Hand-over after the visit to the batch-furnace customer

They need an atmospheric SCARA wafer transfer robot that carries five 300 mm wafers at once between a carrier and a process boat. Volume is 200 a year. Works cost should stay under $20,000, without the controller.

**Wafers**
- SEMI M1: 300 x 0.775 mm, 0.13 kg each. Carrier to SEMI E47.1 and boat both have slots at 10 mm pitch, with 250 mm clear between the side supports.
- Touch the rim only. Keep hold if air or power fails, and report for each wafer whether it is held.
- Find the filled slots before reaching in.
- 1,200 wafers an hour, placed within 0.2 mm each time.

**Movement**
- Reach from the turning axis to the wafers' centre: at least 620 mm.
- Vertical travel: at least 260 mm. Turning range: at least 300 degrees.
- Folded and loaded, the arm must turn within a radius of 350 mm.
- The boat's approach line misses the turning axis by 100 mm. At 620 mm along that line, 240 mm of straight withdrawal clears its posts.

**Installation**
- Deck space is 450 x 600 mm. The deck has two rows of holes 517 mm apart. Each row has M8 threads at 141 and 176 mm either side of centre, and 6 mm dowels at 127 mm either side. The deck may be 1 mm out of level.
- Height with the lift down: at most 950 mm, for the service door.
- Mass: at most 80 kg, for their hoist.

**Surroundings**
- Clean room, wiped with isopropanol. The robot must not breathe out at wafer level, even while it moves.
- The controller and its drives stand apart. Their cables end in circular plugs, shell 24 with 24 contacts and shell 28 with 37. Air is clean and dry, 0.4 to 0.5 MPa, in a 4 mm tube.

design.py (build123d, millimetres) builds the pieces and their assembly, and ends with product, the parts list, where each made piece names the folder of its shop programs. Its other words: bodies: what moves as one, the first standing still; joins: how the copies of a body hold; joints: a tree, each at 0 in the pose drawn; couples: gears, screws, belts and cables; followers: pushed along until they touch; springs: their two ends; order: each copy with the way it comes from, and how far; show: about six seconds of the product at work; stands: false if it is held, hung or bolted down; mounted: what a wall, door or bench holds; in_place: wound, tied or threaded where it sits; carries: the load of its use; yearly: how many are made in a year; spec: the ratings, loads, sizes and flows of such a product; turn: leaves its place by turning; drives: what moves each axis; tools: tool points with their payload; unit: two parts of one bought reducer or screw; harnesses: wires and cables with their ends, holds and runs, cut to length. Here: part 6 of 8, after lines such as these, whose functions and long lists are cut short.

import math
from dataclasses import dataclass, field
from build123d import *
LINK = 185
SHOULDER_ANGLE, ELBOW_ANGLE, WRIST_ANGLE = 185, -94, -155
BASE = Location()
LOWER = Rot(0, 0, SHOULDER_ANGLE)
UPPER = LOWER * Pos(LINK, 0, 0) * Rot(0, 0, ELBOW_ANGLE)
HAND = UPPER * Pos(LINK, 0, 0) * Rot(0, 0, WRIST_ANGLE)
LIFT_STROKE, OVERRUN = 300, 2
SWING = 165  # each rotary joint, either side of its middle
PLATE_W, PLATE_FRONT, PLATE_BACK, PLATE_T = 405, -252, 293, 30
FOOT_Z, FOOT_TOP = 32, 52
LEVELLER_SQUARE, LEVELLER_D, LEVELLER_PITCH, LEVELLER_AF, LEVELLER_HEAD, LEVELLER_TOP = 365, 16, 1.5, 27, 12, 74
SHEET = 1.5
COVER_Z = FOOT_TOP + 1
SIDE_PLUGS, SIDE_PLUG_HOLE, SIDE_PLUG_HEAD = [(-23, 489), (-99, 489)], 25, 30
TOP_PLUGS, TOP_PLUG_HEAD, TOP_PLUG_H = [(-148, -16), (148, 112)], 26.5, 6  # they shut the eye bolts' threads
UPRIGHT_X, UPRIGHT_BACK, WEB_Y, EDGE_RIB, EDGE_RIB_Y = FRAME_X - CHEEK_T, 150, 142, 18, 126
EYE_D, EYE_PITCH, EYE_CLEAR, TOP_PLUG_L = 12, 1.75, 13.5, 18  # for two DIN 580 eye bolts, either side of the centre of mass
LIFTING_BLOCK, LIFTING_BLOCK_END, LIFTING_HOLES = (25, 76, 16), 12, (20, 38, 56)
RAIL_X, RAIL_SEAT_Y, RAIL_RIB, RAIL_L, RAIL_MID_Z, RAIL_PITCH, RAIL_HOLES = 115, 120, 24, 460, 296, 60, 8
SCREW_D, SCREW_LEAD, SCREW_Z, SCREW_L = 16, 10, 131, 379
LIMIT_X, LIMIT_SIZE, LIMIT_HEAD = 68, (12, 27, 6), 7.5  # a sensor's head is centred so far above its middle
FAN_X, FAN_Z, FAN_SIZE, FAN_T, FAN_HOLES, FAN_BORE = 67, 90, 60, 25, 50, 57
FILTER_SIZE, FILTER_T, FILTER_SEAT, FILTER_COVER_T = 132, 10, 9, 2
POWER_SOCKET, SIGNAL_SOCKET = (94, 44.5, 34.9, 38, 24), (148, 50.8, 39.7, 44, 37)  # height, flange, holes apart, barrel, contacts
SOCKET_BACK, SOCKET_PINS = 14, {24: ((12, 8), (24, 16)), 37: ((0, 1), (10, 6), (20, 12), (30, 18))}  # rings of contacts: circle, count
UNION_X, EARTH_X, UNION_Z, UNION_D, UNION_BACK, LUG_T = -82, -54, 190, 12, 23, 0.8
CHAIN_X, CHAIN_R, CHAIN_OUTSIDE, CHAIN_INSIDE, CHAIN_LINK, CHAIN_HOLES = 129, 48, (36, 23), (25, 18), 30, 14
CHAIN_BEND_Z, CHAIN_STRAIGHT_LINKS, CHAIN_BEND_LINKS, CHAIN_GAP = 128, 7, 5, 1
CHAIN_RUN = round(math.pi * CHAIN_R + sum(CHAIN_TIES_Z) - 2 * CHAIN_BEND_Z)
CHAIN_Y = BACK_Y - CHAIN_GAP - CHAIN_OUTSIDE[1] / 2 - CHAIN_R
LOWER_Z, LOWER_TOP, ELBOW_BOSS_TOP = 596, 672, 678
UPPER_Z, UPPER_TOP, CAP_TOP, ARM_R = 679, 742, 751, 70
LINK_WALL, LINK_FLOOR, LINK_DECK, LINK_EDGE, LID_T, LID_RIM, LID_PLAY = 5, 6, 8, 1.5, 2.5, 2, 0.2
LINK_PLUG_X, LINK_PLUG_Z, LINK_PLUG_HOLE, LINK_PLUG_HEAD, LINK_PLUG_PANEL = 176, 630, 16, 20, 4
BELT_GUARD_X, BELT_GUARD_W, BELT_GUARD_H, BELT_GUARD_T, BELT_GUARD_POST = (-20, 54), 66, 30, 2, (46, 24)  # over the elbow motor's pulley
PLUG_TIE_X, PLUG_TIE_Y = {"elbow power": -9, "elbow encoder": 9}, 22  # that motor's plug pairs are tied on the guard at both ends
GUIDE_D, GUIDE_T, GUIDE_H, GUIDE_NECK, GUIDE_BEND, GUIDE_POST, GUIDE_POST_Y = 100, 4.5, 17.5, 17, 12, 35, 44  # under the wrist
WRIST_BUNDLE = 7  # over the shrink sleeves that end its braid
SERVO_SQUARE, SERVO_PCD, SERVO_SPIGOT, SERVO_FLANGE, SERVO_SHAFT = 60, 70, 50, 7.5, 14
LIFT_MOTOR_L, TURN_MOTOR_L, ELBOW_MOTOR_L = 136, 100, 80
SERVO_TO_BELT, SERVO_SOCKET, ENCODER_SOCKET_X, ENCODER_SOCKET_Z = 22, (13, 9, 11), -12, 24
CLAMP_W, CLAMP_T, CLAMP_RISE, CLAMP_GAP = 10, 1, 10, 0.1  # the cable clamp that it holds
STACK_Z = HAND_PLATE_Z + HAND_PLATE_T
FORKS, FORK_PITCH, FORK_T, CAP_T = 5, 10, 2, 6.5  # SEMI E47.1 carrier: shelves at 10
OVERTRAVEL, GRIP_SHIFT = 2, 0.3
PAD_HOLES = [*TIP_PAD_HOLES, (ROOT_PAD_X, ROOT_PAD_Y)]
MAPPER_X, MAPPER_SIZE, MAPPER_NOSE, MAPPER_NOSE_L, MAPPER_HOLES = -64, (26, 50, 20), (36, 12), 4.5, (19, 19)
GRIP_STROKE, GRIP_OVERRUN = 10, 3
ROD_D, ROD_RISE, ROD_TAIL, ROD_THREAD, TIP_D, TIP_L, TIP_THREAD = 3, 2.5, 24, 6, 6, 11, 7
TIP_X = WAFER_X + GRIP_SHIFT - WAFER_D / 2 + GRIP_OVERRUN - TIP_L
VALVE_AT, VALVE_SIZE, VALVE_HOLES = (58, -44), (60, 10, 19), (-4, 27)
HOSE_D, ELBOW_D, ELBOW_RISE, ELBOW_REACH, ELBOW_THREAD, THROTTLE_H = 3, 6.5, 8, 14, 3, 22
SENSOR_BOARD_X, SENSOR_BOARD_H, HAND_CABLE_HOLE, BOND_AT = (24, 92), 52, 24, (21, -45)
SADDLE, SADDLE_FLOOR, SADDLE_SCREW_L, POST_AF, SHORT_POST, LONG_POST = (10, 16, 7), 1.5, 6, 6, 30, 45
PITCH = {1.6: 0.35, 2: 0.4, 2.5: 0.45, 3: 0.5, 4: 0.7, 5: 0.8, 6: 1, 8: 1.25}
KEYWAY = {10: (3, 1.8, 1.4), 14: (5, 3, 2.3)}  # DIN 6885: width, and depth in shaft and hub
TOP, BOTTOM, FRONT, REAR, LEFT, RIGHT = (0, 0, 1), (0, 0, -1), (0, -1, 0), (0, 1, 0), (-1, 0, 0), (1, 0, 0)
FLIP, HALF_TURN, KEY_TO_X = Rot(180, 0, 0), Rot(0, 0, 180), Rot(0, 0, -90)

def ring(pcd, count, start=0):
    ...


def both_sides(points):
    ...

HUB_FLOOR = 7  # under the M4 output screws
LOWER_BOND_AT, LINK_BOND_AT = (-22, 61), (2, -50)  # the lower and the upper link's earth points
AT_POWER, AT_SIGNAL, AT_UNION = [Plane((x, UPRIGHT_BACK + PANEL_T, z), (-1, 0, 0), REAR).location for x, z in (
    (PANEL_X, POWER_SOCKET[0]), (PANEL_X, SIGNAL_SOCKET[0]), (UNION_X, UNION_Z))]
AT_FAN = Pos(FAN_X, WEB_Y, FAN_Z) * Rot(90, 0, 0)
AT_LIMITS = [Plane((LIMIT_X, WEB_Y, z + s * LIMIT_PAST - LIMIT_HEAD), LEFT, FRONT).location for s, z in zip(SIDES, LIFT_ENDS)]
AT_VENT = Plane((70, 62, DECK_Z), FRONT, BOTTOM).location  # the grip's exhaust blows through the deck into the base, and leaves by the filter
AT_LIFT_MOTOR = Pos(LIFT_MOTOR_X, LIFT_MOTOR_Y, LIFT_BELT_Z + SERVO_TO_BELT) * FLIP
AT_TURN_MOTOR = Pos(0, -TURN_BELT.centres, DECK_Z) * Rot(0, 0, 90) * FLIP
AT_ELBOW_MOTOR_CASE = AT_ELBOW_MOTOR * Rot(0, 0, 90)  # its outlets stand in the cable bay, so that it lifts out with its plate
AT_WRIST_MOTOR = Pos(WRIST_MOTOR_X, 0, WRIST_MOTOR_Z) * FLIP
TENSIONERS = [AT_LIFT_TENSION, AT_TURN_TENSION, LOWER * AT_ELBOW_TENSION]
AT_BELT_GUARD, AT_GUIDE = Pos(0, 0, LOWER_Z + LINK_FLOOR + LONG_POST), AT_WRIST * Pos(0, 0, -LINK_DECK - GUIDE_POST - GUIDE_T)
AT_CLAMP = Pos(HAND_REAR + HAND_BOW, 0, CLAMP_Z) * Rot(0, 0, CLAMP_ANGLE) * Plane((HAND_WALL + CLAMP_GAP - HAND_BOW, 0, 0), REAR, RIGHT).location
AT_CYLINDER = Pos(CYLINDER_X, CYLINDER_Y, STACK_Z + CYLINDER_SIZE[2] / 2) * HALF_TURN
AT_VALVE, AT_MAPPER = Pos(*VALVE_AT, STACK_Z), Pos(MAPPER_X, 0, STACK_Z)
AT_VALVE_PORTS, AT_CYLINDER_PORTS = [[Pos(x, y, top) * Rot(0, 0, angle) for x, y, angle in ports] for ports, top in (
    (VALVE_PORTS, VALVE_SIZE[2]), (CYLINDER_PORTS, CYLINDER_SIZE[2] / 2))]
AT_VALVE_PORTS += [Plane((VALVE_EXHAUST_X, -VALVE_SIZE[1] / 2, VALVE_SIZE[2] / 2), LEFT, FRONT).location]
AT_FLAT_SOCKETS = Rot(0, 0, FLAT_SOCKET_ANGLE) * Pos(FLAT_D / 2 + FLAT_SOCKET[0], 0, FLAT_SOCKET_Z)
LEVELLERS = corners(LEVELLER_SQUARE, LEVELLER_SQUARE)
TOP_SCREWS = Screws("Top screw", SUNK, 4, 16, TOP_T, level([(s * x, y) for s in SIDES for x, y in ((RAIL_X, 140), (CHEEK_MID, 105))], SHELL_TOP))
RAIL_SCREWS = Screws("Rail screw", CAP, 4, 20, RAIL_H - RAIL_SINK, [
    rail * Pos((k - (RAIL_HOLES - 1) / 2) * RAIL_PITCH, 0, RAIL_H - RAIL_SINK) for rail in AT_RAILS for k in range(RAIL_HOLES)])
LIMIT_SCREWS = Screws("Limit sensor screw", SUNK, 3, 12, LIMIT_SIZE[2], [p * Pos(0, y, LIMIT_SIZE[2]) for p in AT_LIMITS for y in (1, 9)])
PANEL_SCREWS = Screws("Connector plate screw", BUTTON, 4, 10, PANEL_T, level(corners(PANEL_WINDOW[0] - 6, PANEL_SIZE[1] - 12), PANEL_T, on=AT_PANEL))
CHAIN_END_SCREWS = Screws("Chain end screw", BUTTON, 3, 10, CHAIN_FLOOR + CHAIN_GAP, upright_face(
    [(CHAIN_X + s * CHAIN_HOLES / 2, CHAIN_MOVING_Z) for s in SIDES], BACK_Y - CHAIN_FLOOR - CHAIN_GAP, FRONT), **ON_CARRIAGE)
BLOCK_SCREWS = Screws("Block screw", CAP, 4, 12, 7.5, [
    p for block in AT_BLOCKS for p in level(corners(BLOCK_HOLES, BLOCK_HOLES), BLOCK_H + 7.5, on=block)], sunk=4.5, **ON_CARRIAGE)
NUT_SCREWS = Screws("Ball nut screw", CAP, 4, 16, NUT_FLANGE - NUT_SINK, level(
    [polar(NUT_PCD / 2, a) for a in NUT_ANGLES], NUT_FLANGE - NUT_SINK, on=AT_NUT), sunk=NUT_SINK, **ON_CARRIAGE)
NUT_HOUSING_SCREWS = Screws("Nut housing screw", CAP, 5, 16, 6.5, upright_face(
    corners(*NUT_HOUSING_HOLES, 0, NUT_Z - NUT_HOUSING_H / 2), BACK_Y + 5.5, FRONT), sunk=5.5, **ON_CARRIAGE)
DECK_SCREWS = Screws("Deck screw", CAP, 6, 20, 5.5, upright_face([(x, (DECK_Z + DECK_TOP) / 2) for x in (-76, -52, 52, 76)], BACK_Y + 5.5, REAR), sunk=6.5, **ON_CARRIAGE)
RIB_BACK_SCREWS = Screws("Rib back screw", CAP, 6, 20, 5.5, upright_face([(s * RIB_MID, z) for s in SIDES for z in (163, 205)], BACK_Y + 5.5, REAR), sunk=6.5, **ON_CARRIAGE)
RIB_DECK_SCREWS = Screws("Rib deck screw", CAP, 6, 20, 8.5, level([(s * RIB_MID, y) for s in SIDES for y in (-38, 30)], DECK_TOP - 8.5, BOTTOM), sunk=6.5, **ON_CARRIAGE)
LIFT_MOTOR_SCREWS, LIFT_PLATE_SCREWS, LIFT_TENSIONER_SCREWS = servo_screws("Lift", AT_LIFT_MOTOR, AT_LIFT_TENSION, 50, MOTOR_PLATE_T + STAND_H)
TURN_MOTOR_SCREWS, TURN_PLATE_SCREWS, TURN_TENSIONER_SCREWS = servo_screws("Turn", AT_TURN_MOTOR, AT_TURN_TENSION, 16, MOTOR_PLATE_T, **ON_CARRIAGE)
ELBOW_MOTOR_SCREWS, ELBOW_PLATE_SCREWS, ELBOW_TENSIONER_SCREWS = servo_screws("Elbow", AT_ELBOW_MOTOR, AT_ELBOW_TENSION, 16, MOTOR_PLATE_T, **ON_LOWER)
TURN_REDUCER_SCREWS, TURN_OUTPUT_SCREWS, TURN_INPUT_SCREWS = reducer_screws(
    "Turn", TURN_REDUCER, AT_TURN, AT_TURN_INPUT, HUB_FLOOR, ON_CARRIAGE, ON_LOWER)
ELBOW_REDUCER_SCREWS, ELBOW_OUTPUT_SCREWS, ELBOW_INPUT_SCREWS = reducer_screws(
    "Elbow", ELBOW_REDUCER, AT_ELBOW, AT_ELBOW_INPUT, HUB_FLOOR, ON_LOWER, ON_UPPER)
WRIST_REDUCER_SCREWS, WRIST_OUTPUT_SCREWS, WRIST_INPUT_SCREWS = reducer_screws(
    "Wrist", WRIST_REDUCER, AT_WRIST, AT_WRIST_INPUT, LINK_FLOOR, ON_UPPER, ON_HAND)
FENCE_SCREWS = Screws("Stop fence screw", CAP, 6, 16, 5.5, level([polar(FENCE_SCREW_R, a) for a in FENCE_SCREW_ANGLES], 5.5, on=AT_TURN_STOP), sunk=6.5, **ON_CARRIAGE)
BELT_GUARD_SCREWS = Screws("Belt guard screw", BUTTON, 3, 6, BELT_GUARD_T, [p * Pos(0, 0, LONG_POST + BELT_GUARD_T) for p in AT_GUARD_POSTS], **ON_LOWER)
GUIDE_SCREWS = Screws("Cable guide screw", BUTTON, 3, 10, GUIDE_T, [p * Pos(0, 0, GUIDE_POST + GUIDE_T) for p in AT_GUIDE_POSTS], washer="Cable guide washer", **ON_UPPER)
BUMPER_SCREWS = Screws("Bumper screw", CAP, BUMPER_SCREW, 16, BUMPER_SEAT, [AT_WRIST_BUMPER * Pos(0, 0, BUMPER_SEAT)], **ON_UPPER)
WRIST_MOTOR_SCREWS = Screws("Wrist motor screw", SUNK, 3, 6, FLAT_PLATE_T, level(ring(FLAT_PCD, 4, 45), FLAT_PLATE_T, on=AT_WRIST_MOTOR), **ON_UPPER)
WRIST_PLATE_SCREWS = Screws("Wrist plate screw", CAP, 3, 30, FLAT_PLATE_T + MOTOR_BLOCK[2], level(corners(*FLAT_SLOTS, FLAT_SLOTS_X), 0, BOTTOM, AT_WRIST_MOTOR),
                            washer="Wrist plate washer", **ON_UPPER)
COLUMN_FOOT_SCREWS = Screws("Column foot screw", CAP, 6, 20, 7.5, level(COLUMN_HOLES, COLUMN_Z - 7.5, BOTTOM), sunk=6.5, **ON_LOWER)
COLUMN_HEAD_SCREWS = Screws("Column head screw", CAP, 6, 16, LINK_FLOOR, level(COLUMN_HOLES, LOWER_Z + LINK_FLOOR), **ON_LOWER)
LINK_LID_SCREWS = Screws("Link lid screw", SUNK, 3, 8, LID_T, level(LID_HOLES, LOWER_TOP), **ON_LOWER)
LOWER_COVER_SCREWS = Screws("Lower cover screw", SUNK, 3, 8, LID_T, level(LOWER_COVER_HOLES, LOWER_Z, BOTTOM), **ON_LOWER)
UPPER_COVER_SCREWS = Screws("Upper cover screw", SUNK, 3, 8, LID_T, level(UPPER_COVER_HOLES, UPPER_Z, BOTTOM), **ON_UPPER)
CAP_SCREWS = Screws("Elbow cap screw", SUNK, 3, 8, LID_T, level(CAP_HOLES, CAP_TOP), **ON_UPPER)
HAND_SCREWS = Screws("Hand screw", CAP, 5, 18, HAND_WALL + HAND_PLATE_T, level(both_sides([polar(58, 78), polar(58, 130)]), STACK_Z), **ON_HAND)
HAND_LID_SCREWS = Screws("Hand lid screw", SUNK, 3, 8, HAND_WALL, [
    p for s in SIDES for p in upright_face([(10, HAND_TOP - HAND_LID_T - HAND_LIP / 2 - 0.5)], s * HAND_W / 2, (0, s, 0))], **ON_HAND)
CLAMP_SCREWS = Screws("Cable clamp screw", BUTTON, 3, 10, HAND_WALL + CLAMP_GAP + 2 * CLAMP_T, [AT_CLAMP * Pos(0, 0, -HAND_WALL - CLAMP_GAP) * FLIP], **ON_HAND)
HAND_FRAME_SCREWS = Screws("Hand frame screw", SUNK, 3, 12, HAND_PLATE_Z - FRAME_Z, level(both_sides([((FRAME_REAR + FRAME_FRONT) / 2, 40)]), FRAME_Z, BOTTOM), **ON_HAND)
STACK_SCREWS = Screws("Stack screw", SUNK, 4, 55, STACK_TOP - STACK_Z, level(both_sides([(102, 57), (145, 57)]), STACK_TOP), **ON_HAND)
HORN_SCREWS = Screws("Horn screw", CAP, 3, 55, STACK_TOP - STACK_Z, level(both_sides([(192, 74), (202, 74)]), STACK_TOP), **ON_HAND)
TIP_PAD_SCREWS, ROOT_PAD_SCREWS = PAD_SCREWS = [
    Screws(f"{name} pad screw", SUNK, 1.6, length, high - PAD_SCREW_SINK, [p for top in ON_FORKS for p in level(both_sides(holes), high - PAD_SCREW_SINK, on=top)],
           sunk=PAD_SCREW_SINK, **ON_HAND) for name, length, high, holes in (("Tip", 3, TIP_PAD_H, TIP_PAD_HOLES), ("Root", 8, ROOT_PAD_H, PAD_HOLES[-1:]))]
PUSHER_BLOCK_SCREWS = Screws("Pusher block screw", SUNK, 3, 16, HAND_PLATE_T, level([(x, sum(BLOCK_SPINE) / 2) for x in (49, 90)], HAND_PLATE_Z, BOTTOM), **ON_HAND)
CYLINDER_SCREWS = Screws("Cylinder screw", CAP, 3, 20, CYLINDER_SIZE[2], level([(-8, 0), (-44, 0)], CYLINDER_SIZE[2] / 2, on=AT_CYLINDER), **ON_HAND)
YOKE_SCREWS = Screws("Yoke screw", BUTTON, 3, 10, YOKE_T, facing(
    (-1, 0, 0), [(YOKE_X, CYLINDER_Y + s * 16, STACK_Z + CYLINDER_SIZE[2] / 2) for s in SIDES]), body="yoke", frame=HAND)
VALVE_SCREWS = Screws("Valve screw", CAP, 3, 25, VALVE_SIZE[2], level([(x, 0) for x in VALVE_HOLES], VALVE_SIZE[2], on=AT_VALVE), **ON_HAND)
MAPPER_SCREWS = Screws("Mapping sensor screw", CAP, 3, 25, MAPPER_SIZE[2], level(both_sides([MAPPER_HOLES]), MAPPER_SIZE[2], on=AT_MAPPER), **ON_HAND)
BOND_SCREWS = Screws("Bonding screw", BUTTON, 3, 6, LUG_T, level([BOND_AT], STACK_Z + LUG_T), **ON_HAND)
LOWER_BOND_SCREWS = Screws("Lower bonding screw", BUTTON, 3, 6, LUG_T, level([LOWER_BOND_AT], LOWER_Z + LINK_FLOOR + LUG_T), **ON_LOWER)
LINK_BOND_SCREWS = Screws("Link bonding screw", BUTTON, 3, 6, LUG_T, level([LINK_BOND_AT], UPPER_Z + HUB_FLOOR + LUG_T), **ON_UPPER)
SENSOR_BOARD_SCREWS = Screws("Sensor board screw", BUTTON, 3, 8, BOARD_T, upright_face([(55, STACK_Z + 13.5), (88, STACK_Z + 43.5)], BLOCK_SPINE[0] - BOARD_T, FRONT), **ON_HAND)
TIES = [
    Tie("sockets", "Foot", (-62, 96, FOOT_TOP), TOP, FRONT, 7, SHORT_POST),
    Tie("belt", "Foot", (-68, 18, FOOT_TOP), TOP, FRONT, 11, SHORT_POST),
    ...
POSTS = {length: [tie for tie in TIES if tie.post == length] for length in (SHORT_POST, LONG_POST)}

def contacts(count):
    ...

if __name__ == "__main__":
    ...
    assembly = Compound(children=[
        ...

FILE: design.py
        *CHAIN_END_SCREWS.copies(),  # Chain end screw
        *BLOCK_SCREWS.copies(),  # Block screw
        *NUT_SCREWS.copies(),  # Ball nut screw
        *NUT_HOUSING_SCREWS.copies(),  # Nut housing screw
        *DECK_SCREWS.copies(),  # Deck screw
        *RIB_BACK_SCREWS.copies(),  # Rib back screw
        *RIB_DECK_SCREWS.copies(),  # Rib deck screw
        *LIFT_MOTOR_SCREWS.copies(),  # Lift motor screw
        *LIFT_MOTOR_SCREWS.washers(),  # Lift motor washer
        *LIFT_PLATE_SCREWS.copies(),  # Lift plate screw
        *LIFT_PLATE_SCREWS.washers(),  # Lift plate washer
        *LIFT_TENSIONER_SCREWS.copies(),  # Lift tensioner screw
        *TURN_MOTOR_SCREWS.copies(),  # Turn motor screw
        *TURN_MOTOR_SCREWS.washers(),  # Turn motor washer
        *TURN_PLATE_SCREWS.copies(),  # Turn plate screw
        *TURN_PLATE_SCREWS.washers(),  # Turn plate washer
        *TURN_TENSIONER_SCREWS.copies(),  # Turn tensioner screw
        *ELBOW_MOTOR_SCREWS.copies(),  # Elbow motor screw
        *ELBOW_MOTOR_SCREWS.washers(),  # Elbow motor washer
        *ELBOW_PLATE_SCREWS.copies(),  # Elbow plate screw
        *ELBOW_PLATE_SCREWS.washers(),  # Elbow plate washer
        *ELBOW_TENSIONER_SCREWS.copies(),  # Elbow tensioner screw
        *TURN_REDUCER_SCREWS.copies(),  # Turn reducer screw
        *TURN_OUTPUT_SCREWS.copies(),  # Turn output screw
        *TURN_INPUT_SCREWS.copies(),  # Turn input screw
        *ELBOW_REDUCER_SCREWS.copies(),  # Elbow reducer screw
        *ELBOW_OUTPUT_SCREWS.copies(),  # Elbow output screw
        *ELBOW_INPUT_SCREWS.copies(),  # Elbow input screw
        *WRIST_REDUCER_SCREWS.copies(),  # Wrist reducer screw
        *WRIST_OUTPUT_SCREWS.copies(),  # Wrist output screw
        *WRIST_INPUT_SCREWS.copies(),  # Wrist input screw
        *FENCE_SCREWS.copies(),  # Stop fence screw
        *BELT_GUARD_SCREWS.copies(),  # Belt guard screw
        *GUIDE_SCREWS.copies(),  # Cable guide screw
        *GUIDE_SCREWS.washers(),  # Cable guide washer
        *BUMPER_SCREWS.copies(),  # Bumper screw
        *WRIST_MOTOR_SCREWS.copies(),  # Wrist motor screw
        *WRIST_PLATE_SCREWS.copies(),  # Wrist plate screw
        *WRIST_PLATE_SCREWS.washers(),  # Wrist plate washer
        *COLUMN_FOOT_SCREWS.copies(),  # Column foot screw
        *COLUMN_HEAD_SCREWS.copies(),  # Column head screw
        *LINK_LID_SCREWS.copies(),  # Link lid screw
        *LOWER_COVER_SCREWS.copies(),  # Lower cover screw
        *UPPER_COVER_SCREWS.copies(),  # Upper cover screw
        *CAP_SCREWS.copies(),  # Elbow cap screw
        *HAND_SCREWS.copies(),  # Hand screw
        *HAND_LID_SCREWS.copies(),  # Hand lid screw
        *CLAMP_SCREWS.copies(),  # Cable clamp screw
        *HAND_FRAME_SCREWS.copies(),  # Hand frame screw
        *STACK_SCREWS.copies(),  # Stack screw
        *HORN_SCREWS.copies(),  # Horn screw
        *TIP_PAD_SCREWS.copies(),  # Tip pad screw
        *ROOT_PAD_SCREWS.copies(),  # Root pad screw
        *PUSHER_BLOCK_SCREWS.copies(),  # Pusher block screw
        *CYLINDER_SCREWS.copies(),  # Cylinder screw
        *YOKE_SCREWS.copies(),  # Yoke screw
        *VALVE_SCREWS.copies(),  # Valve screw
        *MAPPER_SCREWS.copies(),  # Mapping sensor screw
        *BOND_SCREWS.copies(),  # Bonding screw
        *LOWER_BOND_SCREWS.copies(),  # Lower bonding screw
        *LINK_BOND_SCREWS.copies(),  # Link bonding screw
        *SENSOR_BOARD_SCREWS.copies(),  # Sensor board screw
    ])


# ---------------------------------------------------------------- Product
def copies(name, count):
    return [f"{name}-{k + 1}" for k in range(count)]


def one(*names):
    return [f"{name}-1" for name in names]


def made(material, finish, *names, **more):
    return {name: {"folder": name.lower().replace(" ", "_"), "material": material, "finish": finish, **more} for name in names}


def bought(what, material, finish, grams, threads=(), **more):
    return {"bought": what, "material": material, "finish": finish, "grams": grams, **({"threads": list(threads)} if threads else {}), **more}


def thread(d, start, end, pitch=None, male=False):
    return {"male": male, "d": d, "pitch": pitch or PITCH[d], "from": list(start), "to": list(end)}


def port(place, d, depth):
    return thread(d, place.position, (place * Pos(0, 0, -depth)).position)


def threads_along_z(d, points, start, end, pitch=None):
    return [thread(d, (x, y, start), (x, y, end), pitch) for x, y in points]


def pulley_entry(belt, bore, hub, grams):
    return bought(f"timing pulley HTD {belt.pitch}M, {belt.driver} teeth, {belt.width} mm belt, bore {bore}" + ", keyway" * (bore in KEYWAY),
                  "aluminium 6061", "aluminium", grams, [thread(4, (0, bore / 2, belt.hub / 2), (0, hub / 2, belt.hub / 2))])


def belt_entry(belt):
    length = belt.pitch * belt.teeth
    return bought(f"timing belt round-tooth {belt.pitch} mm, {belt.width} wide, endless, {length} long, {belt.teeth} teeth", "rubber", "black rubber",
                  round(length * belt.width * belt.pitch / 1350), flexible=True)


def motor_entries(name, what, case, shaft, threads=()):
    return {f"{name} motor": bought(what, "aluminium and steel", "black paint", case, threads), f"{name} motor shaft": bought(what, "steel C45", "steel", shaft)}


def reducer_entries(name, r, housing, output, shaft):
    what = f"strain wave reducer, hollow unit {r.size}, {r.ratio} to 1, {r.torque} N m, bore {r.bore}"
    return {f"{name} reducer": bought(what, "alloy steel", "grey steel", housing),
            f"{name} reducer output": bought(what, "bearing steel", "bright steel", output, threads_along_z(
                r.output_screw, r.output_holes, r.output_z, r.output_z - 1.5 * r.output_screw)),
            f"{name} reducer input": bought(what, "alloy steel", "bright steel", shaft, threads_along_z(3, ring(r.input_pcd, 6), r.input_z, r.input_z + 4.5))}


def point(frame, x, y, z):
    return list((frame * Pos(x, y, z)).position)


def hinge(name, on, moves, place, **more):
    return {"name": name, "type": "hinge", "on": on, "moves": moves, "at": list(place.position), "axis": TOP, **more}


def swing(drawn, middle):
    return [middle - SWING - drawn, middle + SWING - drawn]


def put(names, way=None, travel=40):
    return {"put": [names] if isinstance(names, str) else names, **({"from": list(way), "travel": travel} if way else {})}


def screw_in(*sets):
    """A step for the screws of each set that go in the same way, after one for their washers."""
    steps = []
    for s in sets:
        ways = [tuple(round(v, 5) + 0 for v in (s.frame * place).z_axis.direction) for place in s.places]
        steps += [put([n for n, w in zip(names, ways) if w == way], way, s.length + s.sunk + 6)
                  for names in (s.washer_names, s.names) if names for way in dict.fromkeys(ways)]
    return steps


def rail_screw_steps():
    """The blocks are run up the rails to reach the lower screws."""
    low = [name for name, place in zip(RAIL_SCREWS.names, RAIL_SCREWS.places) if place.position.Z < RAIL_MID_Z]
    return [put([name for name in RAIL_SCREWS.names if name not in low], FRONT, 50),
            {**put(low, FRONT, 50), "aside": {name: [0, 0, LIFT_STROKE] for name in copies("Rail block", 4)}}]


def pulley_steps(name, number, place, way=None):
    return [put(f"{name} pulley-1", way or place.z_axis.direction, 32), put(f"Set screw-{number}", place.y_axis.direction, 40)]


def reducer_steps(name, flange_screws, input_screws):
    return [put(one(f"{name} reducer", f"{name} reducer output", f"{name} reducer input"), TOP, 70), *screw_in(flange_screws),
            put(f"{name} input pulley-1", BOTTOM), *screw_in(input_screws)]


def tensioner_steps(number, screws):
    place = TENSIONERS[number - 1]
    return [{"group": f"tensioner {number}", "steps": [put(f"Tension block-{number}"), put(f"Jack screw-{number}", place.x_axis.direction, 20)]},
            put(f"@tensioner {number}", place.z_axis.direction, 80), *screw_in(screws)]


def belt_step(name):
    """The endless belt is looped over the flanged pulley, and then slid on the plain one."""
    return {"put": [f"{name} belt-1"], "in_place": "threaded"}


def of_fork(k, names):
    count = len(names) // FORKS
    return names[count * k:count * (k + 1)]


def fork_steps(k):
    """A fork gets its pads on the bench, and slides into the frame with the piece above it."""
    pads = [f"Left tip pad-{k + 1}", f"Right tip pad-{k + 1}", f"Root pad-{2 * k + 1}", f"Root pad-{2 * k + 2}"]
    return [{"group": f"fork {k + 1}", "steps": [put(FORK_NAMES[k]), put(of_fork(k, PAD_NUTS), BOTTOM, 10), put(pads, TOP, 10),
                                                 put(of_fork(k, TIP_PAD_SCREWS.names), TOP, 10), put(of_fork(k, ROOT_PAD_SCREWS.names), TOP, 10),
                                                 put([*copies("Fork spacer", FORKS - 1), "Fork cap-1"][k], TOP, 20)]},
            put(f"@fork {k + 1}", AHEAD, 60)]


def saddle_copies(ties):
    """Their posts, their saddles and their screws."""
    posts = [f"{'Short' if tie.post == SHORT_POST else 'Long'} post-{POSTS[tie.post].index(tie) + 1}" for tie in ties if tie.post]
    return [posts, *[[f"{name}-{TIES.index(tie) + 1}" for tie in ties] for name in ("Tie saddle", "Saddle screw")]]


def saddle_steps(holder, late=False):
    """The lift motor's tie stands in that motor's way, and comes late."""
    ties = [tie for tie in TIES if tie.holder == holder and (tie.name == "lift motor") == late]
    return [put(names, way, 80) for way in dict.fromkeys(tie.up for tie in ties) for names in saddle_copies([t for t in ties if t.up == way]) if names]


def radial(heading, fold):
    """The joints that point the hand along a heading, with each link so many degrees off it."""
    return {"turn": heading - fold - SHOULDER_ANGLE, "elbow": 2 * fold - 360 - ELBOW_ANGLE, "wrist": -fold - WRIST_ANGLE}


ALUMINIUM, SHEET_METAL, STAINLESS = "aluminium 6061-T6", "aluminium 5052-H32", "stainless steel 304"
WHITE, ANODISED = "#dcdcda paint", "anodised aluminium"
RAIL_SET = f"profile rail and carriage 15, standard, {RAIL_L} long, 11.4 kN"
SCREW_SET = f"ball screw and nut {SCREW_D} x {SCREW_LEAD}, thread {SCREW_L} long, 10.8 kN"
FIXED_SUPPORT, FREE_SUPPORT = "fixed screw support BK12, block 60 x 43, axis 25 high", "free screw support BF12, block 60 x 43, axis 25 high"
GRIP_CYLINDER, AIR_UNION = f"twin-rod air cylinder, bore 10, stroke {GRIP_STROKE}", f"push-in bulkhead union, 4 to {HOSE_D} mm tube, M12 x 1"
DRAG_CHAIN = "drag chain {} x {} inside, R {}, travel {}, with its end links".format(*CHAIN_INSIDE, CHAIN_R, LIFT_STROKE)
FORK_NAMES = [*copies("Fork", FORKS - 1), "Top fork-1"]
PAD_NUTS = copies("Pad nut", FORKS * len(both_sides(PAD_HOLES)))
PUSHERS = range(1, FORKS + 1)
AHEAD, ASIDE = HAND.x_axis.direction, HAND.y_axis.direction
OVER_LEVELLERS = [0, 0, LEVELLER_TOP + 2 - COVER_Z]
GASKETS = {"Skirt gasket": "Foot", "Link lid gasket": "Lower link", "Lower cover gasket": "Lower link", "Elbow cap gasket": "Upper link",
           "Upper cover gasket": "Upper link"}  # and what each is stuck to
FOLDED, STRETCHED, COVER_TILT, BELT_SLACK = 130, 25, 2, 7.5
OVERREACHED = math.degrees(math.acos(math.cos(math.radians(STRETCHED)) + (OVERTRAVEL + GRIP_SHIFT) / (2 * LINK)))
PICK_Z, PICK_RISE, SHELF_DROP = 30, 6, 2.6  # the forks enter with their faces 4.3 under the wafers, 2.9 clear above and below

# ---------------------------------------------------------------- Wiring
AXES, LAMPS = ("LIFT", "TURN", "ELBOW", "WRIST"), {"READY": "green", "BUSY": "yellow", "ALARM": "red"}
# The nets at each plug, from pin 1 on
ENCODER_NETS = {axis: ["+5V", "GND", f"{axis}_A", f"{axis}_B", "VBAT", "SCREEN"] for axis in AXES}
HAND_NETS = ["+24V", "GND", "HAND_A", "HAND_B", "MAP"]
ARM_NETS = [*sum(ENCODER_NETS.values(), []), *HAND_NETS, "SCREEN"]
CONTROLLER_NETS = ["+24V_IN", "GND", *[f"{unit}_{line}" for unit in (*AXES, "HAND") for line in "AB"], "LIMIT_LOW", "LIMIT_HIGH", *LAMPS, "MAP", "SCREEN"]
FRAME_NETS = {"fan": ["+24V", "GND"], "low limit": ["+24V", "LIMIT_LOW", "GND"], "high limit": ["+24V", "LIMIT_HIGH", "GND"]}
LAMP_NETS = ["+24V", *LAMPS]
HAND_UNIT_NETS = {"coil": ["+24V", "VALVE"], "mapper": ["+24V", "MAP", "GND"]}

PHASES = {"U": "red", "V": "white", "W": "blue", "PE": "green-yellow"}
MOTOR_WIRES = {axis: [(f"{axis}_{phase}", f"{size} PTFE flex 600 V {colour}", amps * (phase != "PE")) for phase, colour in list(PHASES.items())[:count]]
               for axis, size, amps, count in zip(AXES, ("AWG20", "AWG20", "AWG22", "AWG22"), (2.8, 2.8, 1.6, 3.8), (4, 4, 4, 3))}
MOTOR_WIRES["LIFT"] += [("BRAKE+", "AWG22 PTFE yellow", 0.3), ("BRAKE-", "AWG22 PTFE black", 0.3)]
POWER_PINS = [net for wires in MOTOR_WIRES.values() for net, *_ in wires] + ["PE"]
CORE_COLOURS, BOND_WIRE = ("red", "black", "blue", "white", "orange", "grey"), "AWG22 PTFE flex green-yellow"
PAIR_COLOURS = ("white", "brown", "green", "yellow", "grey", "pink", "blue", "red", "black", "violet")  # DIN 47100
DATA_NETS = [net for net in CONTROLLER_NETS if net[-2:] in ("_A", "_B")]
HOSE = {"kind": f"PU hose {HOSE_D}x2", "d": HOSE_D}
# The plug pairs and hose unions under the lower link's lid, at which the elbow motor and the arm part from the trunk: kind, place, way onward
PLUG_Z = AT_BELT_GUARD.position.Z + BELT_GUARD_T + SADDLE[2] + 2
SHOULDER_PLUGS = {**{name: (kind, (x, 0, PLUG_Z), FRONT) for (name, x), kind in zip(PLUG_TIE_X.items(), ("Micro-Fit 2x2", "DF11 2x3"))},
                  "wrist power": ("Nano-Fit 2x2", (12, 41, 647), RIGHT), "wrist encoder": ("DF11 2x4", (12, 53, 648), RIGHT),
                  "hand": ("DF11 2x5", (12, 54, 639), RIGHT), "air": ("fitting", (12, 42, 638), RIGHT), "exhaust": ("fitting", (12, 48, 630), RIGHT)}
ELBOW_PLUGS, ARM_PLUGS = list(SHOULDER_PLUGS)[:2], list(SHOULDER_PLUGS)[2:]
# The plug pair on the foot, behind the front cover, at which the trunk parts from the power socket's leads
INLET_PLUG, INLET_PLUG_AT, INLET_PINS = "Micro-Fit 2x6", (18, -61, 64), POWER_PINS[len(MOTOR_WIRES["LIFT"]):]


def end(on, by, place, **more):
    """A harness ends at that place, and leaves along its z axis."""
    return {"on": on, "by": by, "at": list(place.position), "out": list(place.z_axis.direction), "row": list(place.x_axis.direction), **more}


def solder_cups(on, place, socket, used):
    back = place * Pos(0, 0, -SOCKET_BACK)
    return end(on, "solder", back * FLIP, pins={str(k + 1): point(back, x, y, 0) for k, (x, y) in enumerate(contacts(socket[-1])[:used])})


def servo_ends(name, place, length):
    rows = {"power": len(MOTOR_WIRES[name.upper()]) // 2, "encoder": 3}
    return {f"{name.lower()} {plug}": end(f"{name} motor-1", f"{kind} 2x{rows[plug]}", place * Plane((x, SERVO_SQUARE / 2 + SERVO_SOCKET[1], z), RIGHT, REAR).location)
            for plug, kind, x, z in (("power", "Micro-Fit", 0, -length / 2), ("encoder", "DF11", ENCODER_SOCKET_X, ENCODER_SOCKET_Z - length))}


def shoulder_ends(names, mates):
    """The halves of those pairs that mate with that harness."""
    places = {name: LOWER * Plane(at, Vector(way).cross(Vector(TOP)), Vector(way) * (1 if mates == "Trunk" else -1)).location
              for name, (_, at, way) in SHOULDER_PLUGS.items() if name in names}
    return {name: {"by": SHOULDER_PLUGS[name][0], "mates": f"{mates}.{name}", "body": "lower arm", "at": list(place.position),
                   "out": list(place.z_axis.direction), "row": list(place.x_axis.direction)} for name, place in places.items()}


def inlet_end(mates, out):
    return {"by": INLET_PLUG, "mates": f"{mates}.inlet", "at": INLET_PLUG_AT, "out": out, "row": TOP}


def motor_lead(x, z):
    """The elbow motor's leads rise from its outlets."""
    return end("Elbow motor-1", "lead", LOWER * AT_ELBOW_MOTOR_CASE * Pos(x, SERVO_SQUARE / 2 + SERVO_SOCKET[1] - 3, z + SERVO_SOCKET[2] / 2))


def elbow_end(on, place, frame=HAND):
    return end(on, "fitting", frame * place * Pos(ELBOW_REACH, 0, ELBOW_RISE) * Rot(0, 90, 0))


def holds(*names, aside=0, **more):
    """Where two harnesses share a saddle, each lies so far to a side."""
    return {tie.name: {"tie": f"Tie saddle-{k + 1}", "at": point(tie.saddle, 0, aside, SADDLE[2] + tie.bundle / 2), "along": list(tie.saddle.x_axis.direction), **more}
            for k, tie in enumerate(TIES) if tie.name in names}


def led(frame, *points):
    return [point(frame, *p) for p in points]


def data_cable(to, nets, first_pin):
    """Twisted pairs in a screen, from the junction board's arm plug."""
    return {"kind": f"{len(nets) - 1}x0.08 screened twisted-pair robot cable", "d": 3.2, "from": "junction", "to": to,
            "cores": [[net, str(first_pin + k), str(k + 1), "screen" if net == "SCREEN" else CORE_COLOURS[k], 0.1 * (k < 2)] for k, net in enumerate(nets)]}


def fine_wire(net, a, b, colour, amps=0.05):
    return [net, a, b, f"AWG26 PTFE {colour}", amps]


def loose_cores(a, b, nets):
    """Beyond the shoulder there is no jacket or screen to wring: fine cores bear 4400 degrees a metre, and the joints ask 1700 at most.
    The data go as twisted pairs, each beside its drain wire."""
    return [[net, f"{a}.{k + 1}", f"{b}.{k + 1}", f"AWG28 {'twisted pair ' * (net in DATA_NETS)}PTFE flex {CORE_COLOURS[k]}", 0.15 * (k < 2)]
            for k, net in enumerate(nets)]


def phases(axis, a, b):
    return [[net, f"{a}.{k + 1}", f"{b}.{k + 1}", wire, amps] for k, (net, wire, amps) in enumerate(MOTOR_WIRES[axis])]


def leads(plug, units):
    """The leads of several units, which share a plug."""
    pins = [(f"{unit}.{k + 1}", net) for unit, nets in units.items() for k, net in enumerate(nets)]
    return [fine_wire(net, f"{plug}.{k + 1}", pin, {"+24V": "brown", "GND": "blue"}.get(net, "black"), 0.25 if pin.startswith("fan") else 0.1)
            for k, (pin, net) in enumerate(pins)]


# The two sockets are soldered, sleeved and inspected on the bench, and their leads go in through the upright's window with the connector plate
POWER_INLET = {
    "name": "Power inlet", "after": "Earth nut-1",
    "ends": {"power": solder_cups("Power socket-1", AT_POWER, POWER_SOCKET, len(POWER_PINS)),
             "earth": {"on": "Earth screw-1", "by": "ring M4", "at": [EARTH_X, UPRIGHT_BACK, UNION_Z], "out": BOTTOM, "row": FRONT},
             "lift power": {**servo_ends("Lift", AT_LIFT_MOTOR, LIFT_MOTOR_L)["lift power"], "after": PANEL_SCREWS.names[0]},
             "inlet": inlet_end("Trunk", LEFT)},
    "holds": {**holds("lift motor", aside=2, after=PANEL_SCREWS.names[0]), **holds("sockets", "belt", "floor left", aside=4, after=PANEL_SCREWS.names[0])},
    "runs": [["power", 45, "sockets"], ["earth", 128, [-44, 145, 162], [-43, 144, 138], [-54, 124, 108], "sockets"],
             ["sockets", 80, "belt", 112, [-53, -32, 80], "floor left", 25, "inlet"], ["belt", 105, "lift motor", 100, [-125, -76, 130], "lift power"]],
    "wires": [*[[net, f"power.{POWER_PINS.index(net) + 1}", f"lift power.{k + 1}" if axis == "LIFT" else f"inlet.{INLET_PINS.index(net) + 1}", wire, amps]
                for axis, wires in MOTOR_WIRES.items() for k, (net, wire, amps) in enumerate(wires)],
              ["PE", f"power.{len(POWER_PINS)}", "earth.1", "AWG16 green-yellow"], ["PE", "earth.1", f"inlet.{len(INLET_PINS)}", BOND_WIRE]]}

SIGNAL_INLET = {
    "name": "Signal inlet", "after": "Earth nut-1",
    "ends": {"signal": solder_cups("Signal socket-1", AT_SIGNAL, SIGNAL_SOCKET, len(CONTROLLER_NETS)),
             "controller": {"board": "Junction board-1", "ref": "J1", "after": PANEL_SCREWS.names[0]}},
    "holds": holds("floor rear", "controller line", aside=2, after=PANEL_SCREWS.names[0]),
    "runs": [{"via": ["signal", 140, [-72, 104, 118], [-84, 92, 72], "floor rear", 150, [-151, 83, 100], "controller line"], "cover": "ties"},
             ["controller line", 60, "controller"]],
    "wires": [fine_wire(net, f"signal.{k + 1}", f"controller.{k + 1}", CORE_COLOURS[k if k < 2 else 2 + k % 2], 0.7 if k < 2 else 0.05)
              for k, net in enumerate(CONTROLLER_NETS) if net not in (*DATA_NETS, "SCREEN")],
    "cables": [{"kind": f"{len(DATA_NETS)}x0.08 screened twisted-pair cable", "d": 5, "from": "signal", "to": "controller",
                "cores": [[net, *[str(CONTROLLER_NETS.index(net) + 1)] * 2, colour, 0] for net, colour in zip((*DATA_NETS, "SCREEN"), (*PAIR_COLOURS, "screen"))]}]}

TRUNK_HARNESS = {
    "name": "Trunk", "after": HAND_SCREWS.names[0],
    "ends": {
        "inlet": inlet_end("Power inlet", RIGHT),
        "supply": end("Air union-1", "fitting", AT_UNION * Pos(0, 0, -UNION_BACK) * FLIP),
        "vent": elbow_end("Vent elbow-1", AT_VENT, BASE),
        "junction": {"board": "Junction board-1", "ref": "J2"},
        "lift encoder": servo_ends("Lift", AT_LIFT_MOTOR, LIFT_MOTOR_L)["lift encoder"], **servo_ends("Turn", AT_TURN_MOTOR, TURN_MOTOR_L),
        **shoulder_ends(ELBOW_PLUGS, "Elbow motor"), **shoulder_ends(ARM_PLUGS, "Arm"),
        "lower bond": {"on": LOWER_BOND_SCREWS.names[0], "by": "ring M3", "at": point(LOWER, *LOWER_BOND_AT, LOWER_Z + LINK_FLOOR),
                       "out": list((LOWER * Rot(0, 0, -15)).x_axis.direction), "row": TOP}},
    "holds": {**holds("sockets", "lift motor", aside=-2), **holds("belt", "floor left", aside=-4),
              **holds("arm line", "stand", "floor right", "bracket low", "bracket high", "chain in", "chain out", "deck edge", "turn", "under deck", "turn motor",
                      "shoulder", *[f"{name} in" for name in ELBOW_PLUGS])},

    "runs": [
        # the base
        ["supply", 135, [-84, 112, 165], [-80, 120, 112], "sockets", 81, "belt"], ["inlet", 39, "floor right"],
        ["junction", 60, "arm line", 135, [-140, 62, 125], "stand", 34, "belt"],
        {"via": ["belt", 123, [-61, -37, 80], "floor left", 79, "floor right", 145, "bracket low", 146, "bracket high", 120, "chain in"], "cover": "ties"},
        ["belt", 105, "lift motor", 140, [-132, -74, 160], "lift encoder"],
        {"via": ["chain in", CHAIN_RUN, [CHAIN_X, CHAIN_Y, CHAIN_BEND_Z - CHAIN_R], "chain out"], "chain": True, "in": "Cable chain-1"},
        # the carriage, and up the column
        ["chain out", 136, [118, 40, 198], "deck edge", 90, [88, -5, 102], "under deck", 110, [72, -98, 104], "turn motor", 62, [70, -133, 160], "turn power"],
        ["turn motor", 95, [72, -137, 180], "turn encoder"], ["turn", 90, [80, 14, 84], "vent"],
        ["deck edge", 95, [92, 8, 82], "turn", 636, [0, 0, 100], [0, 0, 200], *led(LOWER, (-40, 4, 500), (-45, 6, LOWER_Z)), "shoulder"],
        # the shoulder
        ["shoulder", 80, *led(LOWER, (-8, 57, 626), (0, 56, 610)), "lower bond"],
        ["shoulder", 60, *led(LOWER, (-22, 48, 654)), "elbow power in", 14, "elbow power"],
        ["shoulder", 85, *led(LOWER, (-12, 54, 657)), "elbow encoder in", 18, "elbow encoder"],
        *[["shoulder", 60 if SHOULDER_PLUGS[name][0] == "fitting" else 55, name] for name in ARM_PLUGS]],
    "wires": [*[[net, f"inlet.{INLET_PINS.index(net) + 1}", f"{axis.lower()} power.{k + 1}", wire, amps]
                for axis in AXES[1:] for k, (net, wire, amps) in enumerate(MOTOR_WIRES[axis])],
              ["PE", f"inlet.{len(INLET_PINS)}", "lower bond.1", BOND_WIRE], ["PE", "lower bond.1", "wrist power.4", BOND_WIRE]],
    "cables": [*[data_cable(f"{axis.lower()} encoder", nets, 1 + k * len(nets)) for k, (axis, nets) in enumerate(ENCODER_NETS.items())],
               data_cable("hand", [*HAND_NETS, "SCREEN"], len(ARM_NETS) - len(HAND_NETS)),
               {**HOSE, "from": "supply", "to": "air"}, {**HOSE, "from": "exhaust", "to": "vent"}]}

ELBOW_LEADS = {
    "name": "Elbow motor", "after": HAND_SCREWS.names[0],
    "ends": {"power": motor_lead(0, -ELBOW_MOTOR_L / 2), "encoder": motor_lead(ENCODER_SOCKET_X, ENCODER_SOCKET_Z - ELBOW_MOTOR_L),
             **shoulder_ends(ELBOW_PLUGS, "Trunk")},
    "holds": holds("elbow motor", *[f"{name} out" for name in ELBOW_PLUGS]),
    "runs": [["power", 100, *led(LOWER, (-33, -4, 606), (-42, -14, 634)), "elbow motor", 60, *led(LOWER, (-22, -48, 652)), "elbow power out", 14, "elbow power"],
             ["encoder", 105, *led(LOWER, (-38, -11, 606)), "elbow motor", 85, *led(LOWER, (-12, -54, 652)), "elbow encoder out", 18, "elbow encoder"]],
    "wires": phases("ELBOW", "power", "elbow power"),
    "cables": [{**data_cable("elbow encoder", ENCODER_NETS["ELBOW"], 1), "from": "encoder"}]}

ARM_HARNESS = {
    "name": "Arm", "after": "Cable clamp nut-1",
    "ends": {
        **shoulder_ends(ARM_PLUGS, "Trunk"),
        **{plug: end("Wrist motor-1", kind, UPPER * AT_WRIST_MOTOR * AT_FLAT_SOCKETS * Plane((0, y, 0), REAR, RIGHT).location)
           for plug, kind, y in (("motor", "Nano-Fit 2x2", -7), ("encoder", "DF11 2x3", 7))},
        "link bond": {"on": LINK_BOND_SCREWS.names[0], "by": "ring M3", "at": point(UPPER, *LINK_BOND_AT, UPPER_Z + HUB_FLOOR),
                      "out": list(-UPPER.x_axis.direction), "row": TOP},
        "bond": {"on": BOND_SCREWS.names[0], "by": "ring M3", "at": point(HAND, *BOND_AT, STACK_Z), "out": list(-AHEAD), "row": TOP},
        "board": {"board": "Sensor board-1", "ref": "J1", "fitted_in_place": True},
        "valve in": elbow_end("Valve elbow-1", AT_VALVE * AT_VALVE_PORTS[0]), "valve out": elbow_end("Valve elbow-4", AT_VALVE * AT_VALVE_PORTS[3])},
    "holds": {**holds("lower link", "elbow", "upper link", "wrist belt", "wrist"),
              "guide": {"by": "Wrist cable guide-1", "at": point(UPPER * AT_GUIDE, 0, 0, (GUIDE_BEND + GUIDE_H) / 2), "along": TOP},
              "clamp": {"by": "Cable clamp-1", "at": point(HAND * AT_CLAMP, 0, CLAMP_RISE, WRIST_BUNDLE / 2 + CLAMP_T), "along": list((HAND * AT_CLAMP).x_axis.direction)},
              "wrist motor": {"at": point(UPPER, -28, 42, 724), "along": list(UPPER.x_axis.direction)}},
    "runs": [
        *[[name, 70, "lower link"] for name in ARM_PLUGS],
        ["lower link", 264, *led(LOWER, (130, 30, 606), (LINK, 0, 632), (LINK, 0, 690)), "elbow"],
        ["elbow", 70, *led(UPPER, (-52, 25, 727)), "wrist motor", 32, "motor"], ["wrist motor", 38, "encoder"],
        ["elbow", 95, *led(UPPER, (-52, 25, 712)), "upper link"], ["elbow", 100, *led(UPPER, (-50, -20, 712), (-28, -46, 700)), "link bond"],
        ["upper link", 130, *led(UPPER, (32, 47, 693), (50, 33, 691)), "wrist belt", 104, *led(UPPER, (135, -4, 685), (LINK - 15, 0, 685)), "guide"],
        # the wrist's twist, 510 degrees a metre, spreads over the stretch on the axis and a free loop round the hand's back
        {"via": ["guide", 330, *led(HAND, (0, 0, 795), (0, 20, 820), (-6, 52, 820), (-32, 60, 820), (-54, 30, 819), (-58, -10, 817)), "clamp"], "cover": "braid"},
        ["clamp", 57, "wrist"], ["wrist", 85, *led(HAND, (45, -50, 824)), "board"], ["wrist", 53, "valve in"], ["wrist", 70, "valve out"],
        ["wrist", 75, *led(HAND, (18, -48, 812), (2, -40, 794)), "bond"]],
    "wires": [*phases("WRIST", "wrist power", "motor"), ["PE", "wrist power.4", "link bond.1", BOND_WIRE], ["PE", "link bond.1", "bond.1", BOND_WIRE],
              *loose_cores("wrist encoder", "encoder", ENCODER_NETS["WRIST"]), *loose_cores("hand", "board", HAND_NETS),
              ["SCREEN>PE", "hand.6", "bond.1", "AWG28 PTFE flex grey"]],
    "cables": [{**HOSE, "from": "air", "to": "valve in"}, {**HOSE, "from": "valve out", "to": "exhaust"}]}

FRAME_HARNESS = {
    "name": "Frame", "after": PANEL_SCREWS.names[0],
    "ends": {"frame": {"board": "Junction board-1", "ref": "J3"},
             "fan": end("Fan-1", "lead", AT_FAN * Plane((-FAN_SIZE / 2, -20, 5), TOP, LEFT).location),
             **{f"{name} limit": end(f"Limit sensor-{k + 1}", "lead", Pos(AT_LIMITS[k].position) * Plane((LIMIT_SIZE[0] / 2, -LIMIT_SIZE[2] / 2, 0), TOP, RIGHT).location)
                for k, name in enumerate(("low", "high"))}},
    "holds": {**holds("controller line", "floor rear", aside=-4), **holds("cheek rear", "pad left", "pad right"),
              **holds("web 1", "web 2", "web 3", after=LIMIT_SCREWS.names[0])},
    "runs": [["floor rear", 150, [-151, 88, 100], "controller line", 145, [-154, 110, 240], "cheek rear", 60, "frame"],
             ["floor rear", 125, [-70, 115, 62], "pad left", 45, "pad right", 34, [32, 132, 80], "fan"],
             ["pad right", 125, [34, 122, 112], [50, 119, 123], [84, 125, 128], "web 1", 146, "web 2", 146, "web 3", 40, "high limit"], ["web 1", 40, "low limit"]],
    "wires": leads("frame", FRAME_NETS)}

LAMP_HARNESS = {
    "name": "Lamps", "after": TOP_SCREWS.names[0],
    "ends": {"junction": {"board": "Junction board-1", "ref": "J4"}, "status": {"board": "Status board-1", "ref": "J1"}},
    "holds": holds("cheek front", "top 1", "top 2", "top 3"),
    "runs": [{"via": ["junction", 100, "cheek front", 125, "top 1", 140, "top 2", 140, "top 3", 50, "status"], "cover": "twisted"}],
    "wires": [fine_wire(net, f"junction.{k + 1}", f"status.{k + 1}", LAMPS.get(net, "brown")) for k, net in enumerate(LAMP_NETS)]}

HAND_HARNESS = {
    "name": "Hand", "after": HAND_SCREWS.names[0],
    "ends": {"board": {"board": "Sensor board-1", "ref": "J2"},
             "coil": end("Grip valve-1", "lead", HAND * AT_VALVE * Pos(-20, VALVE_SIZE[1] / 2, 12) * Rot(-90, 0, 0)),
             "mapper": end("Mapping sensor-1", "lead", HAND * AT_MAPPER * Plane((MAPPER_SIZE[0], -12, 8), REAR, RIGHT).location)},
    "holds": holds("mapper lead"),
    "runs": [["coil", 45, "board"], ["mapper", 27, "mapper lead", 80, *led(HAND, (24, -24, 800)), "board"]],
    "wires": leads("board", HAND_UNIT_NETS)}

GRIP_HOSES = {
    "name": "Grip hoses", "after": HAND_SCREWS.names[0],
    "ends": {**{f"valve {way}": elbow_end(f"Valve elbow-{k + 2}", AT_VALVE * AT_VALVE_PORTS[k + 1]) for k, way in enumerate("AB")},
             **{f"cylinder {way}": elbow_end(f"Cylinder elbow-{k + 1}", AT_CYLINDER * AT_CYLINDER_PORTS[k]) for k, way in enumerate("AB")}},
    "holds": holds("hand right", "hand left"),
    "runs": [["valve A", 85, *led(HAND, (40, -62, 802)), "hand right", 148, *led(HAND, (-42, 0, 808)), "hand left", 61, "cylinder A"],
             ["valve B", 95, *led(HAND, (45, -68, 802)), "hand right"], ["hand left", 85, *led(HAND, (35, 62, 800)), "cylinder B"]],
    "cables": [{**HOSE, "from": f"valve {way}", "to": f"cylinder {way}"} for way in "AB"]}

# The controller stands apart; its lines end at the two sockets and the air union.
#   Power socket, harnesses Power inlet and Trunk: lift and turn servo 200 V 2.8 A each, elbow servo 200 V 1.6 A, wrist servo 48 V 3.8 A, each from its own drive,
#     which guards it against overload; lift brake 24 V 0.3 A, which falls in when the emergency stop cuts the drives; earth to the earth screw,
#     and on from there to both links and the hand plate.
#   Signal socket, harness Signal inlet: 24 V 0.7 A and the screened data pairs to the junction board; from there harness Frame feeds the fan and the limit sensors.
#   Junction board: four encoders, 5 V 0.1 A each, and the hand's sensor board, 24 V 0.1 A, by harnesses Trunk and Arm; the status board by harness Lamps.
#   Sensor board, harness Hand: the grip valve, 24 V 17 mA, and the mapping sensor, 24 V 60 mA, whose output has its own core to the controller.
#   Air union: 0.4 to 0.5 MPa to the grip valve, which the sensor board switches; a second hose leads its exhaust back into the base.
#   What moves is reached through the cable chain and the three cable tubes; the ties are drawn tight with each joint at the middle of its swing.
#   Each tube lies inside its joint's belt. The elbow belt passes over the arm's unplugged ends; for the turn belt the trunk is unplugged at the shoulder,
#     and for the wrist belt the arm in the hand, and let down through that one tube on a cord; the wrist's guide stays on the bundle, and the belt passes
#     over it. The lift belt leaves through the foot's well, once the tie at the stand is cut. The gauge pins then give the zeros again.
#   The order puts the bonding screws in with their modules; each is drawn down on its lug when the arm is wired
product = {
    "name": "Five-fork SCARA wafer transfer robot",
    "yearly": 200,
    "pieces": {
        **made(ALUMINIUM, WHITE, "Top plate", "Hatch frame", "Column", "Lower link", "Upper link", "Wrist drum"),
        **made(SHEET_METAL, WHITE, "Front cover", "Left panel", "Right panel", "Rear cover", "Hatch panel", "Link lid", "Lower link cover",
               "Upper link cover", "Elbow cap"),
        **made(ALUMINIUM, ANODISED, "Mounting plate", "Upright", "Left cheek", "Right cheek", "Status block", "Motor stand", "Carriage back",
               "Nut housing", "Carriage deck", "Carriage rib", "Column flange", "Hand housing", "Hand frame", "Hand plate", "Fork spacer", "Yoke"),
        **made(ALUMINIUM, "dark grey hard anodised aluminium", "Hand lid", "Fork cap", "Gap ring half", "Turn input pulley", "Elbow input pulley", "Wrist input pulley"),
        **made(STAINLESS, "stainless steel", "Connector plate", "Chain bracket", "Motor plate", "Tension block"),
        **made("foam", "#6e6a5e rubber", *GASKETS),  # closed-cell urethane, self-adhesive
        **made("brass C360", "brass", "Leveller", threads=[thread(LEVELLER_D, (0, 0, 0), (0, 0, LEVELLER_TOP - LEVELLER_HEAD - PLATE_T - 3), LEVELLER_PITCH, True)]),
        **made(ALUMINIUM, WHITE, "Foot", threads=threads_along_z(LEVELLER_D, LEVELLERS, 0, FOOT_TOP - FOOT_Z, LEVELLER_PITCH)),
        **made("polycarbonate", "#26242e plastic", "Top window", "Front window"),
        **made("acetal (POM)", "white plastic", "Turn cable tube", "Elbow cable tube", "Wrist cable tube", "Elbow cable guard", "Wrist cable guide"),
        **made("FR4", "green", "Junction board", "Status board", "Sensor board"),
        **made("ceramic Al2O3", "#d2cdc2 ceramic", "Fork"),
        "Top fork": {"folder": "fork", "material": "ceramic Al2O3", "finish": "#3a3e48 ceramic"},
        **made("PEEK", "#8f8572 plastic", "Left tip pad", "Right tip pad"),
        **made("PEEK", "#e0d2b8 plastic", "Root pad", "Pusher block"),
        **made("PEEK", "#e0d2b8 plastic", "Pusher tip", threads=threads_along_z(ROD_D, [(0, 0)], 0, TIP_THREAD)),
        **made("stainless steel 303", "stainless steel", "Pusher rod",
               threads=[thread(ROD_D, (0, 0, TIP_X - ROD_TAIL - 1), (0, 0, TIP_X + ROD_THREAD - ROD_TAIL), male=True)]),
        **made(STAINLESS, "stainless steel", "Pusher spring"),  # hard-drawn spring wire
        **made("stainless steel 303", "stainless steel", "Pad nut"),
        **made(ALUMINIUM, ANODISED, "Filter box", "Wrist motor plate", "Motor block"),
        **made(SHEET_METAL, ANODISED, "Filter cover"),
        **made(ALUMINIUM, ANODISED, "Lifting block", threads=threads_along_z(EYE_D, [(0, 0)], 0, -LIFTING_BLOCK[2], EYE_PITCH)),
        **made(ALUMINIUM, ANODISED, "Stop fence"),
        **made("stainless steel 303", "stainless steel", "Turn stop dog", "Elbow stop dog"),
        **made("rubber PU", "#b8862c rubber", "Turn stop pad", "Elbow stop pad"),  # cast urethane sheet, 95 Shore A
        **made(STAINLESS, "stainless steel", "Belt guard", "Pusher flag"),

        "Leveller nut": {"bought": f"ISO4035 M{LEVELLER_D}x{LEVELLER_PITCH}", "finish": "brass"},
        "Side plug": bought(f"snap-in cap for a {SIDE_PLUG_HOLE} mm hole, domed head {SIDE_PLUG_HEAD}, panel {SHEET}", "pa66", "#e6e6e0 plastic", 1.8),
        "Top plug": bought(f"screw plug M{EYE_D} x {TOP_PLUG_L}, domed head {TOP_PLUG_HEAD}, turned by hand", "pa66", "#efe8d2 plastic", 5,
                           [thread(EYE_D, (0, 0, 0), (0, 0, -TOP_PLUG_L), EYE_PITCH, True)]),
        "Link plug": bought(f"snap-in cap for a {LINK_PLUG_HOLE} mm hole, domed head {LINK_PLUG_HEAD}, panel {LINK_PLUG_PANEL}", "pa66", "#b0b0b0 plastic", 1.2),
        "Power socket": bought("circular flange receptacle, shell 24, 24 pins, 250 V 13 A", "aluminium", "nickel", 65),
        "Signal socket": bought("circular flange receptacle, shell 28, 37 pins, 250 V 13 A", "aluminium", "nickel", 90),
        "Air union": bought(AIR_UNION, "brass", "nickel", 18, [thread(UNION_D, (0, 0, 0), (0, 0, -20), 1, True)]),
        "Air union nut": bought("panel nut M12 x 1", "brass", "nickel", 4, threads_along_z(UNION_D, [(0, 0)], 0, 4, 1)),
        "Fan": bought("axial fan 60 x 60 x 25, high pressure, 24 V 6 W, 80 m3/h, 250 Pa", "pbt", "black plastic", 85),
        "Exhaust filter": bought(f"air filter mat {FILTER_SIZE} square x {FILTER_T}, electret fleece", "felt", "white felt", 10),
        "Limit sensor": bought("flat inductive sensor 12 x 27 x 6, all-metal type, 3 mm on aluminium, PNP 24 V", "pbt", "black plastic", 12),
        "Mapping sensor": bought("reflective laser wafer mapping sensor {} x {} x {}, class 1, range 115 mm, PNP 24 V 1.5 W".format(*MAPPER_SIZE), "pbt", "black plastic", 45),
        "Earth nut": {"bought": "ISO4032 M4", "finish": "stainless steel"},
        "Cable clamp nut": {"bought": "ISO4032 M3", "finish": "stainless steel"},
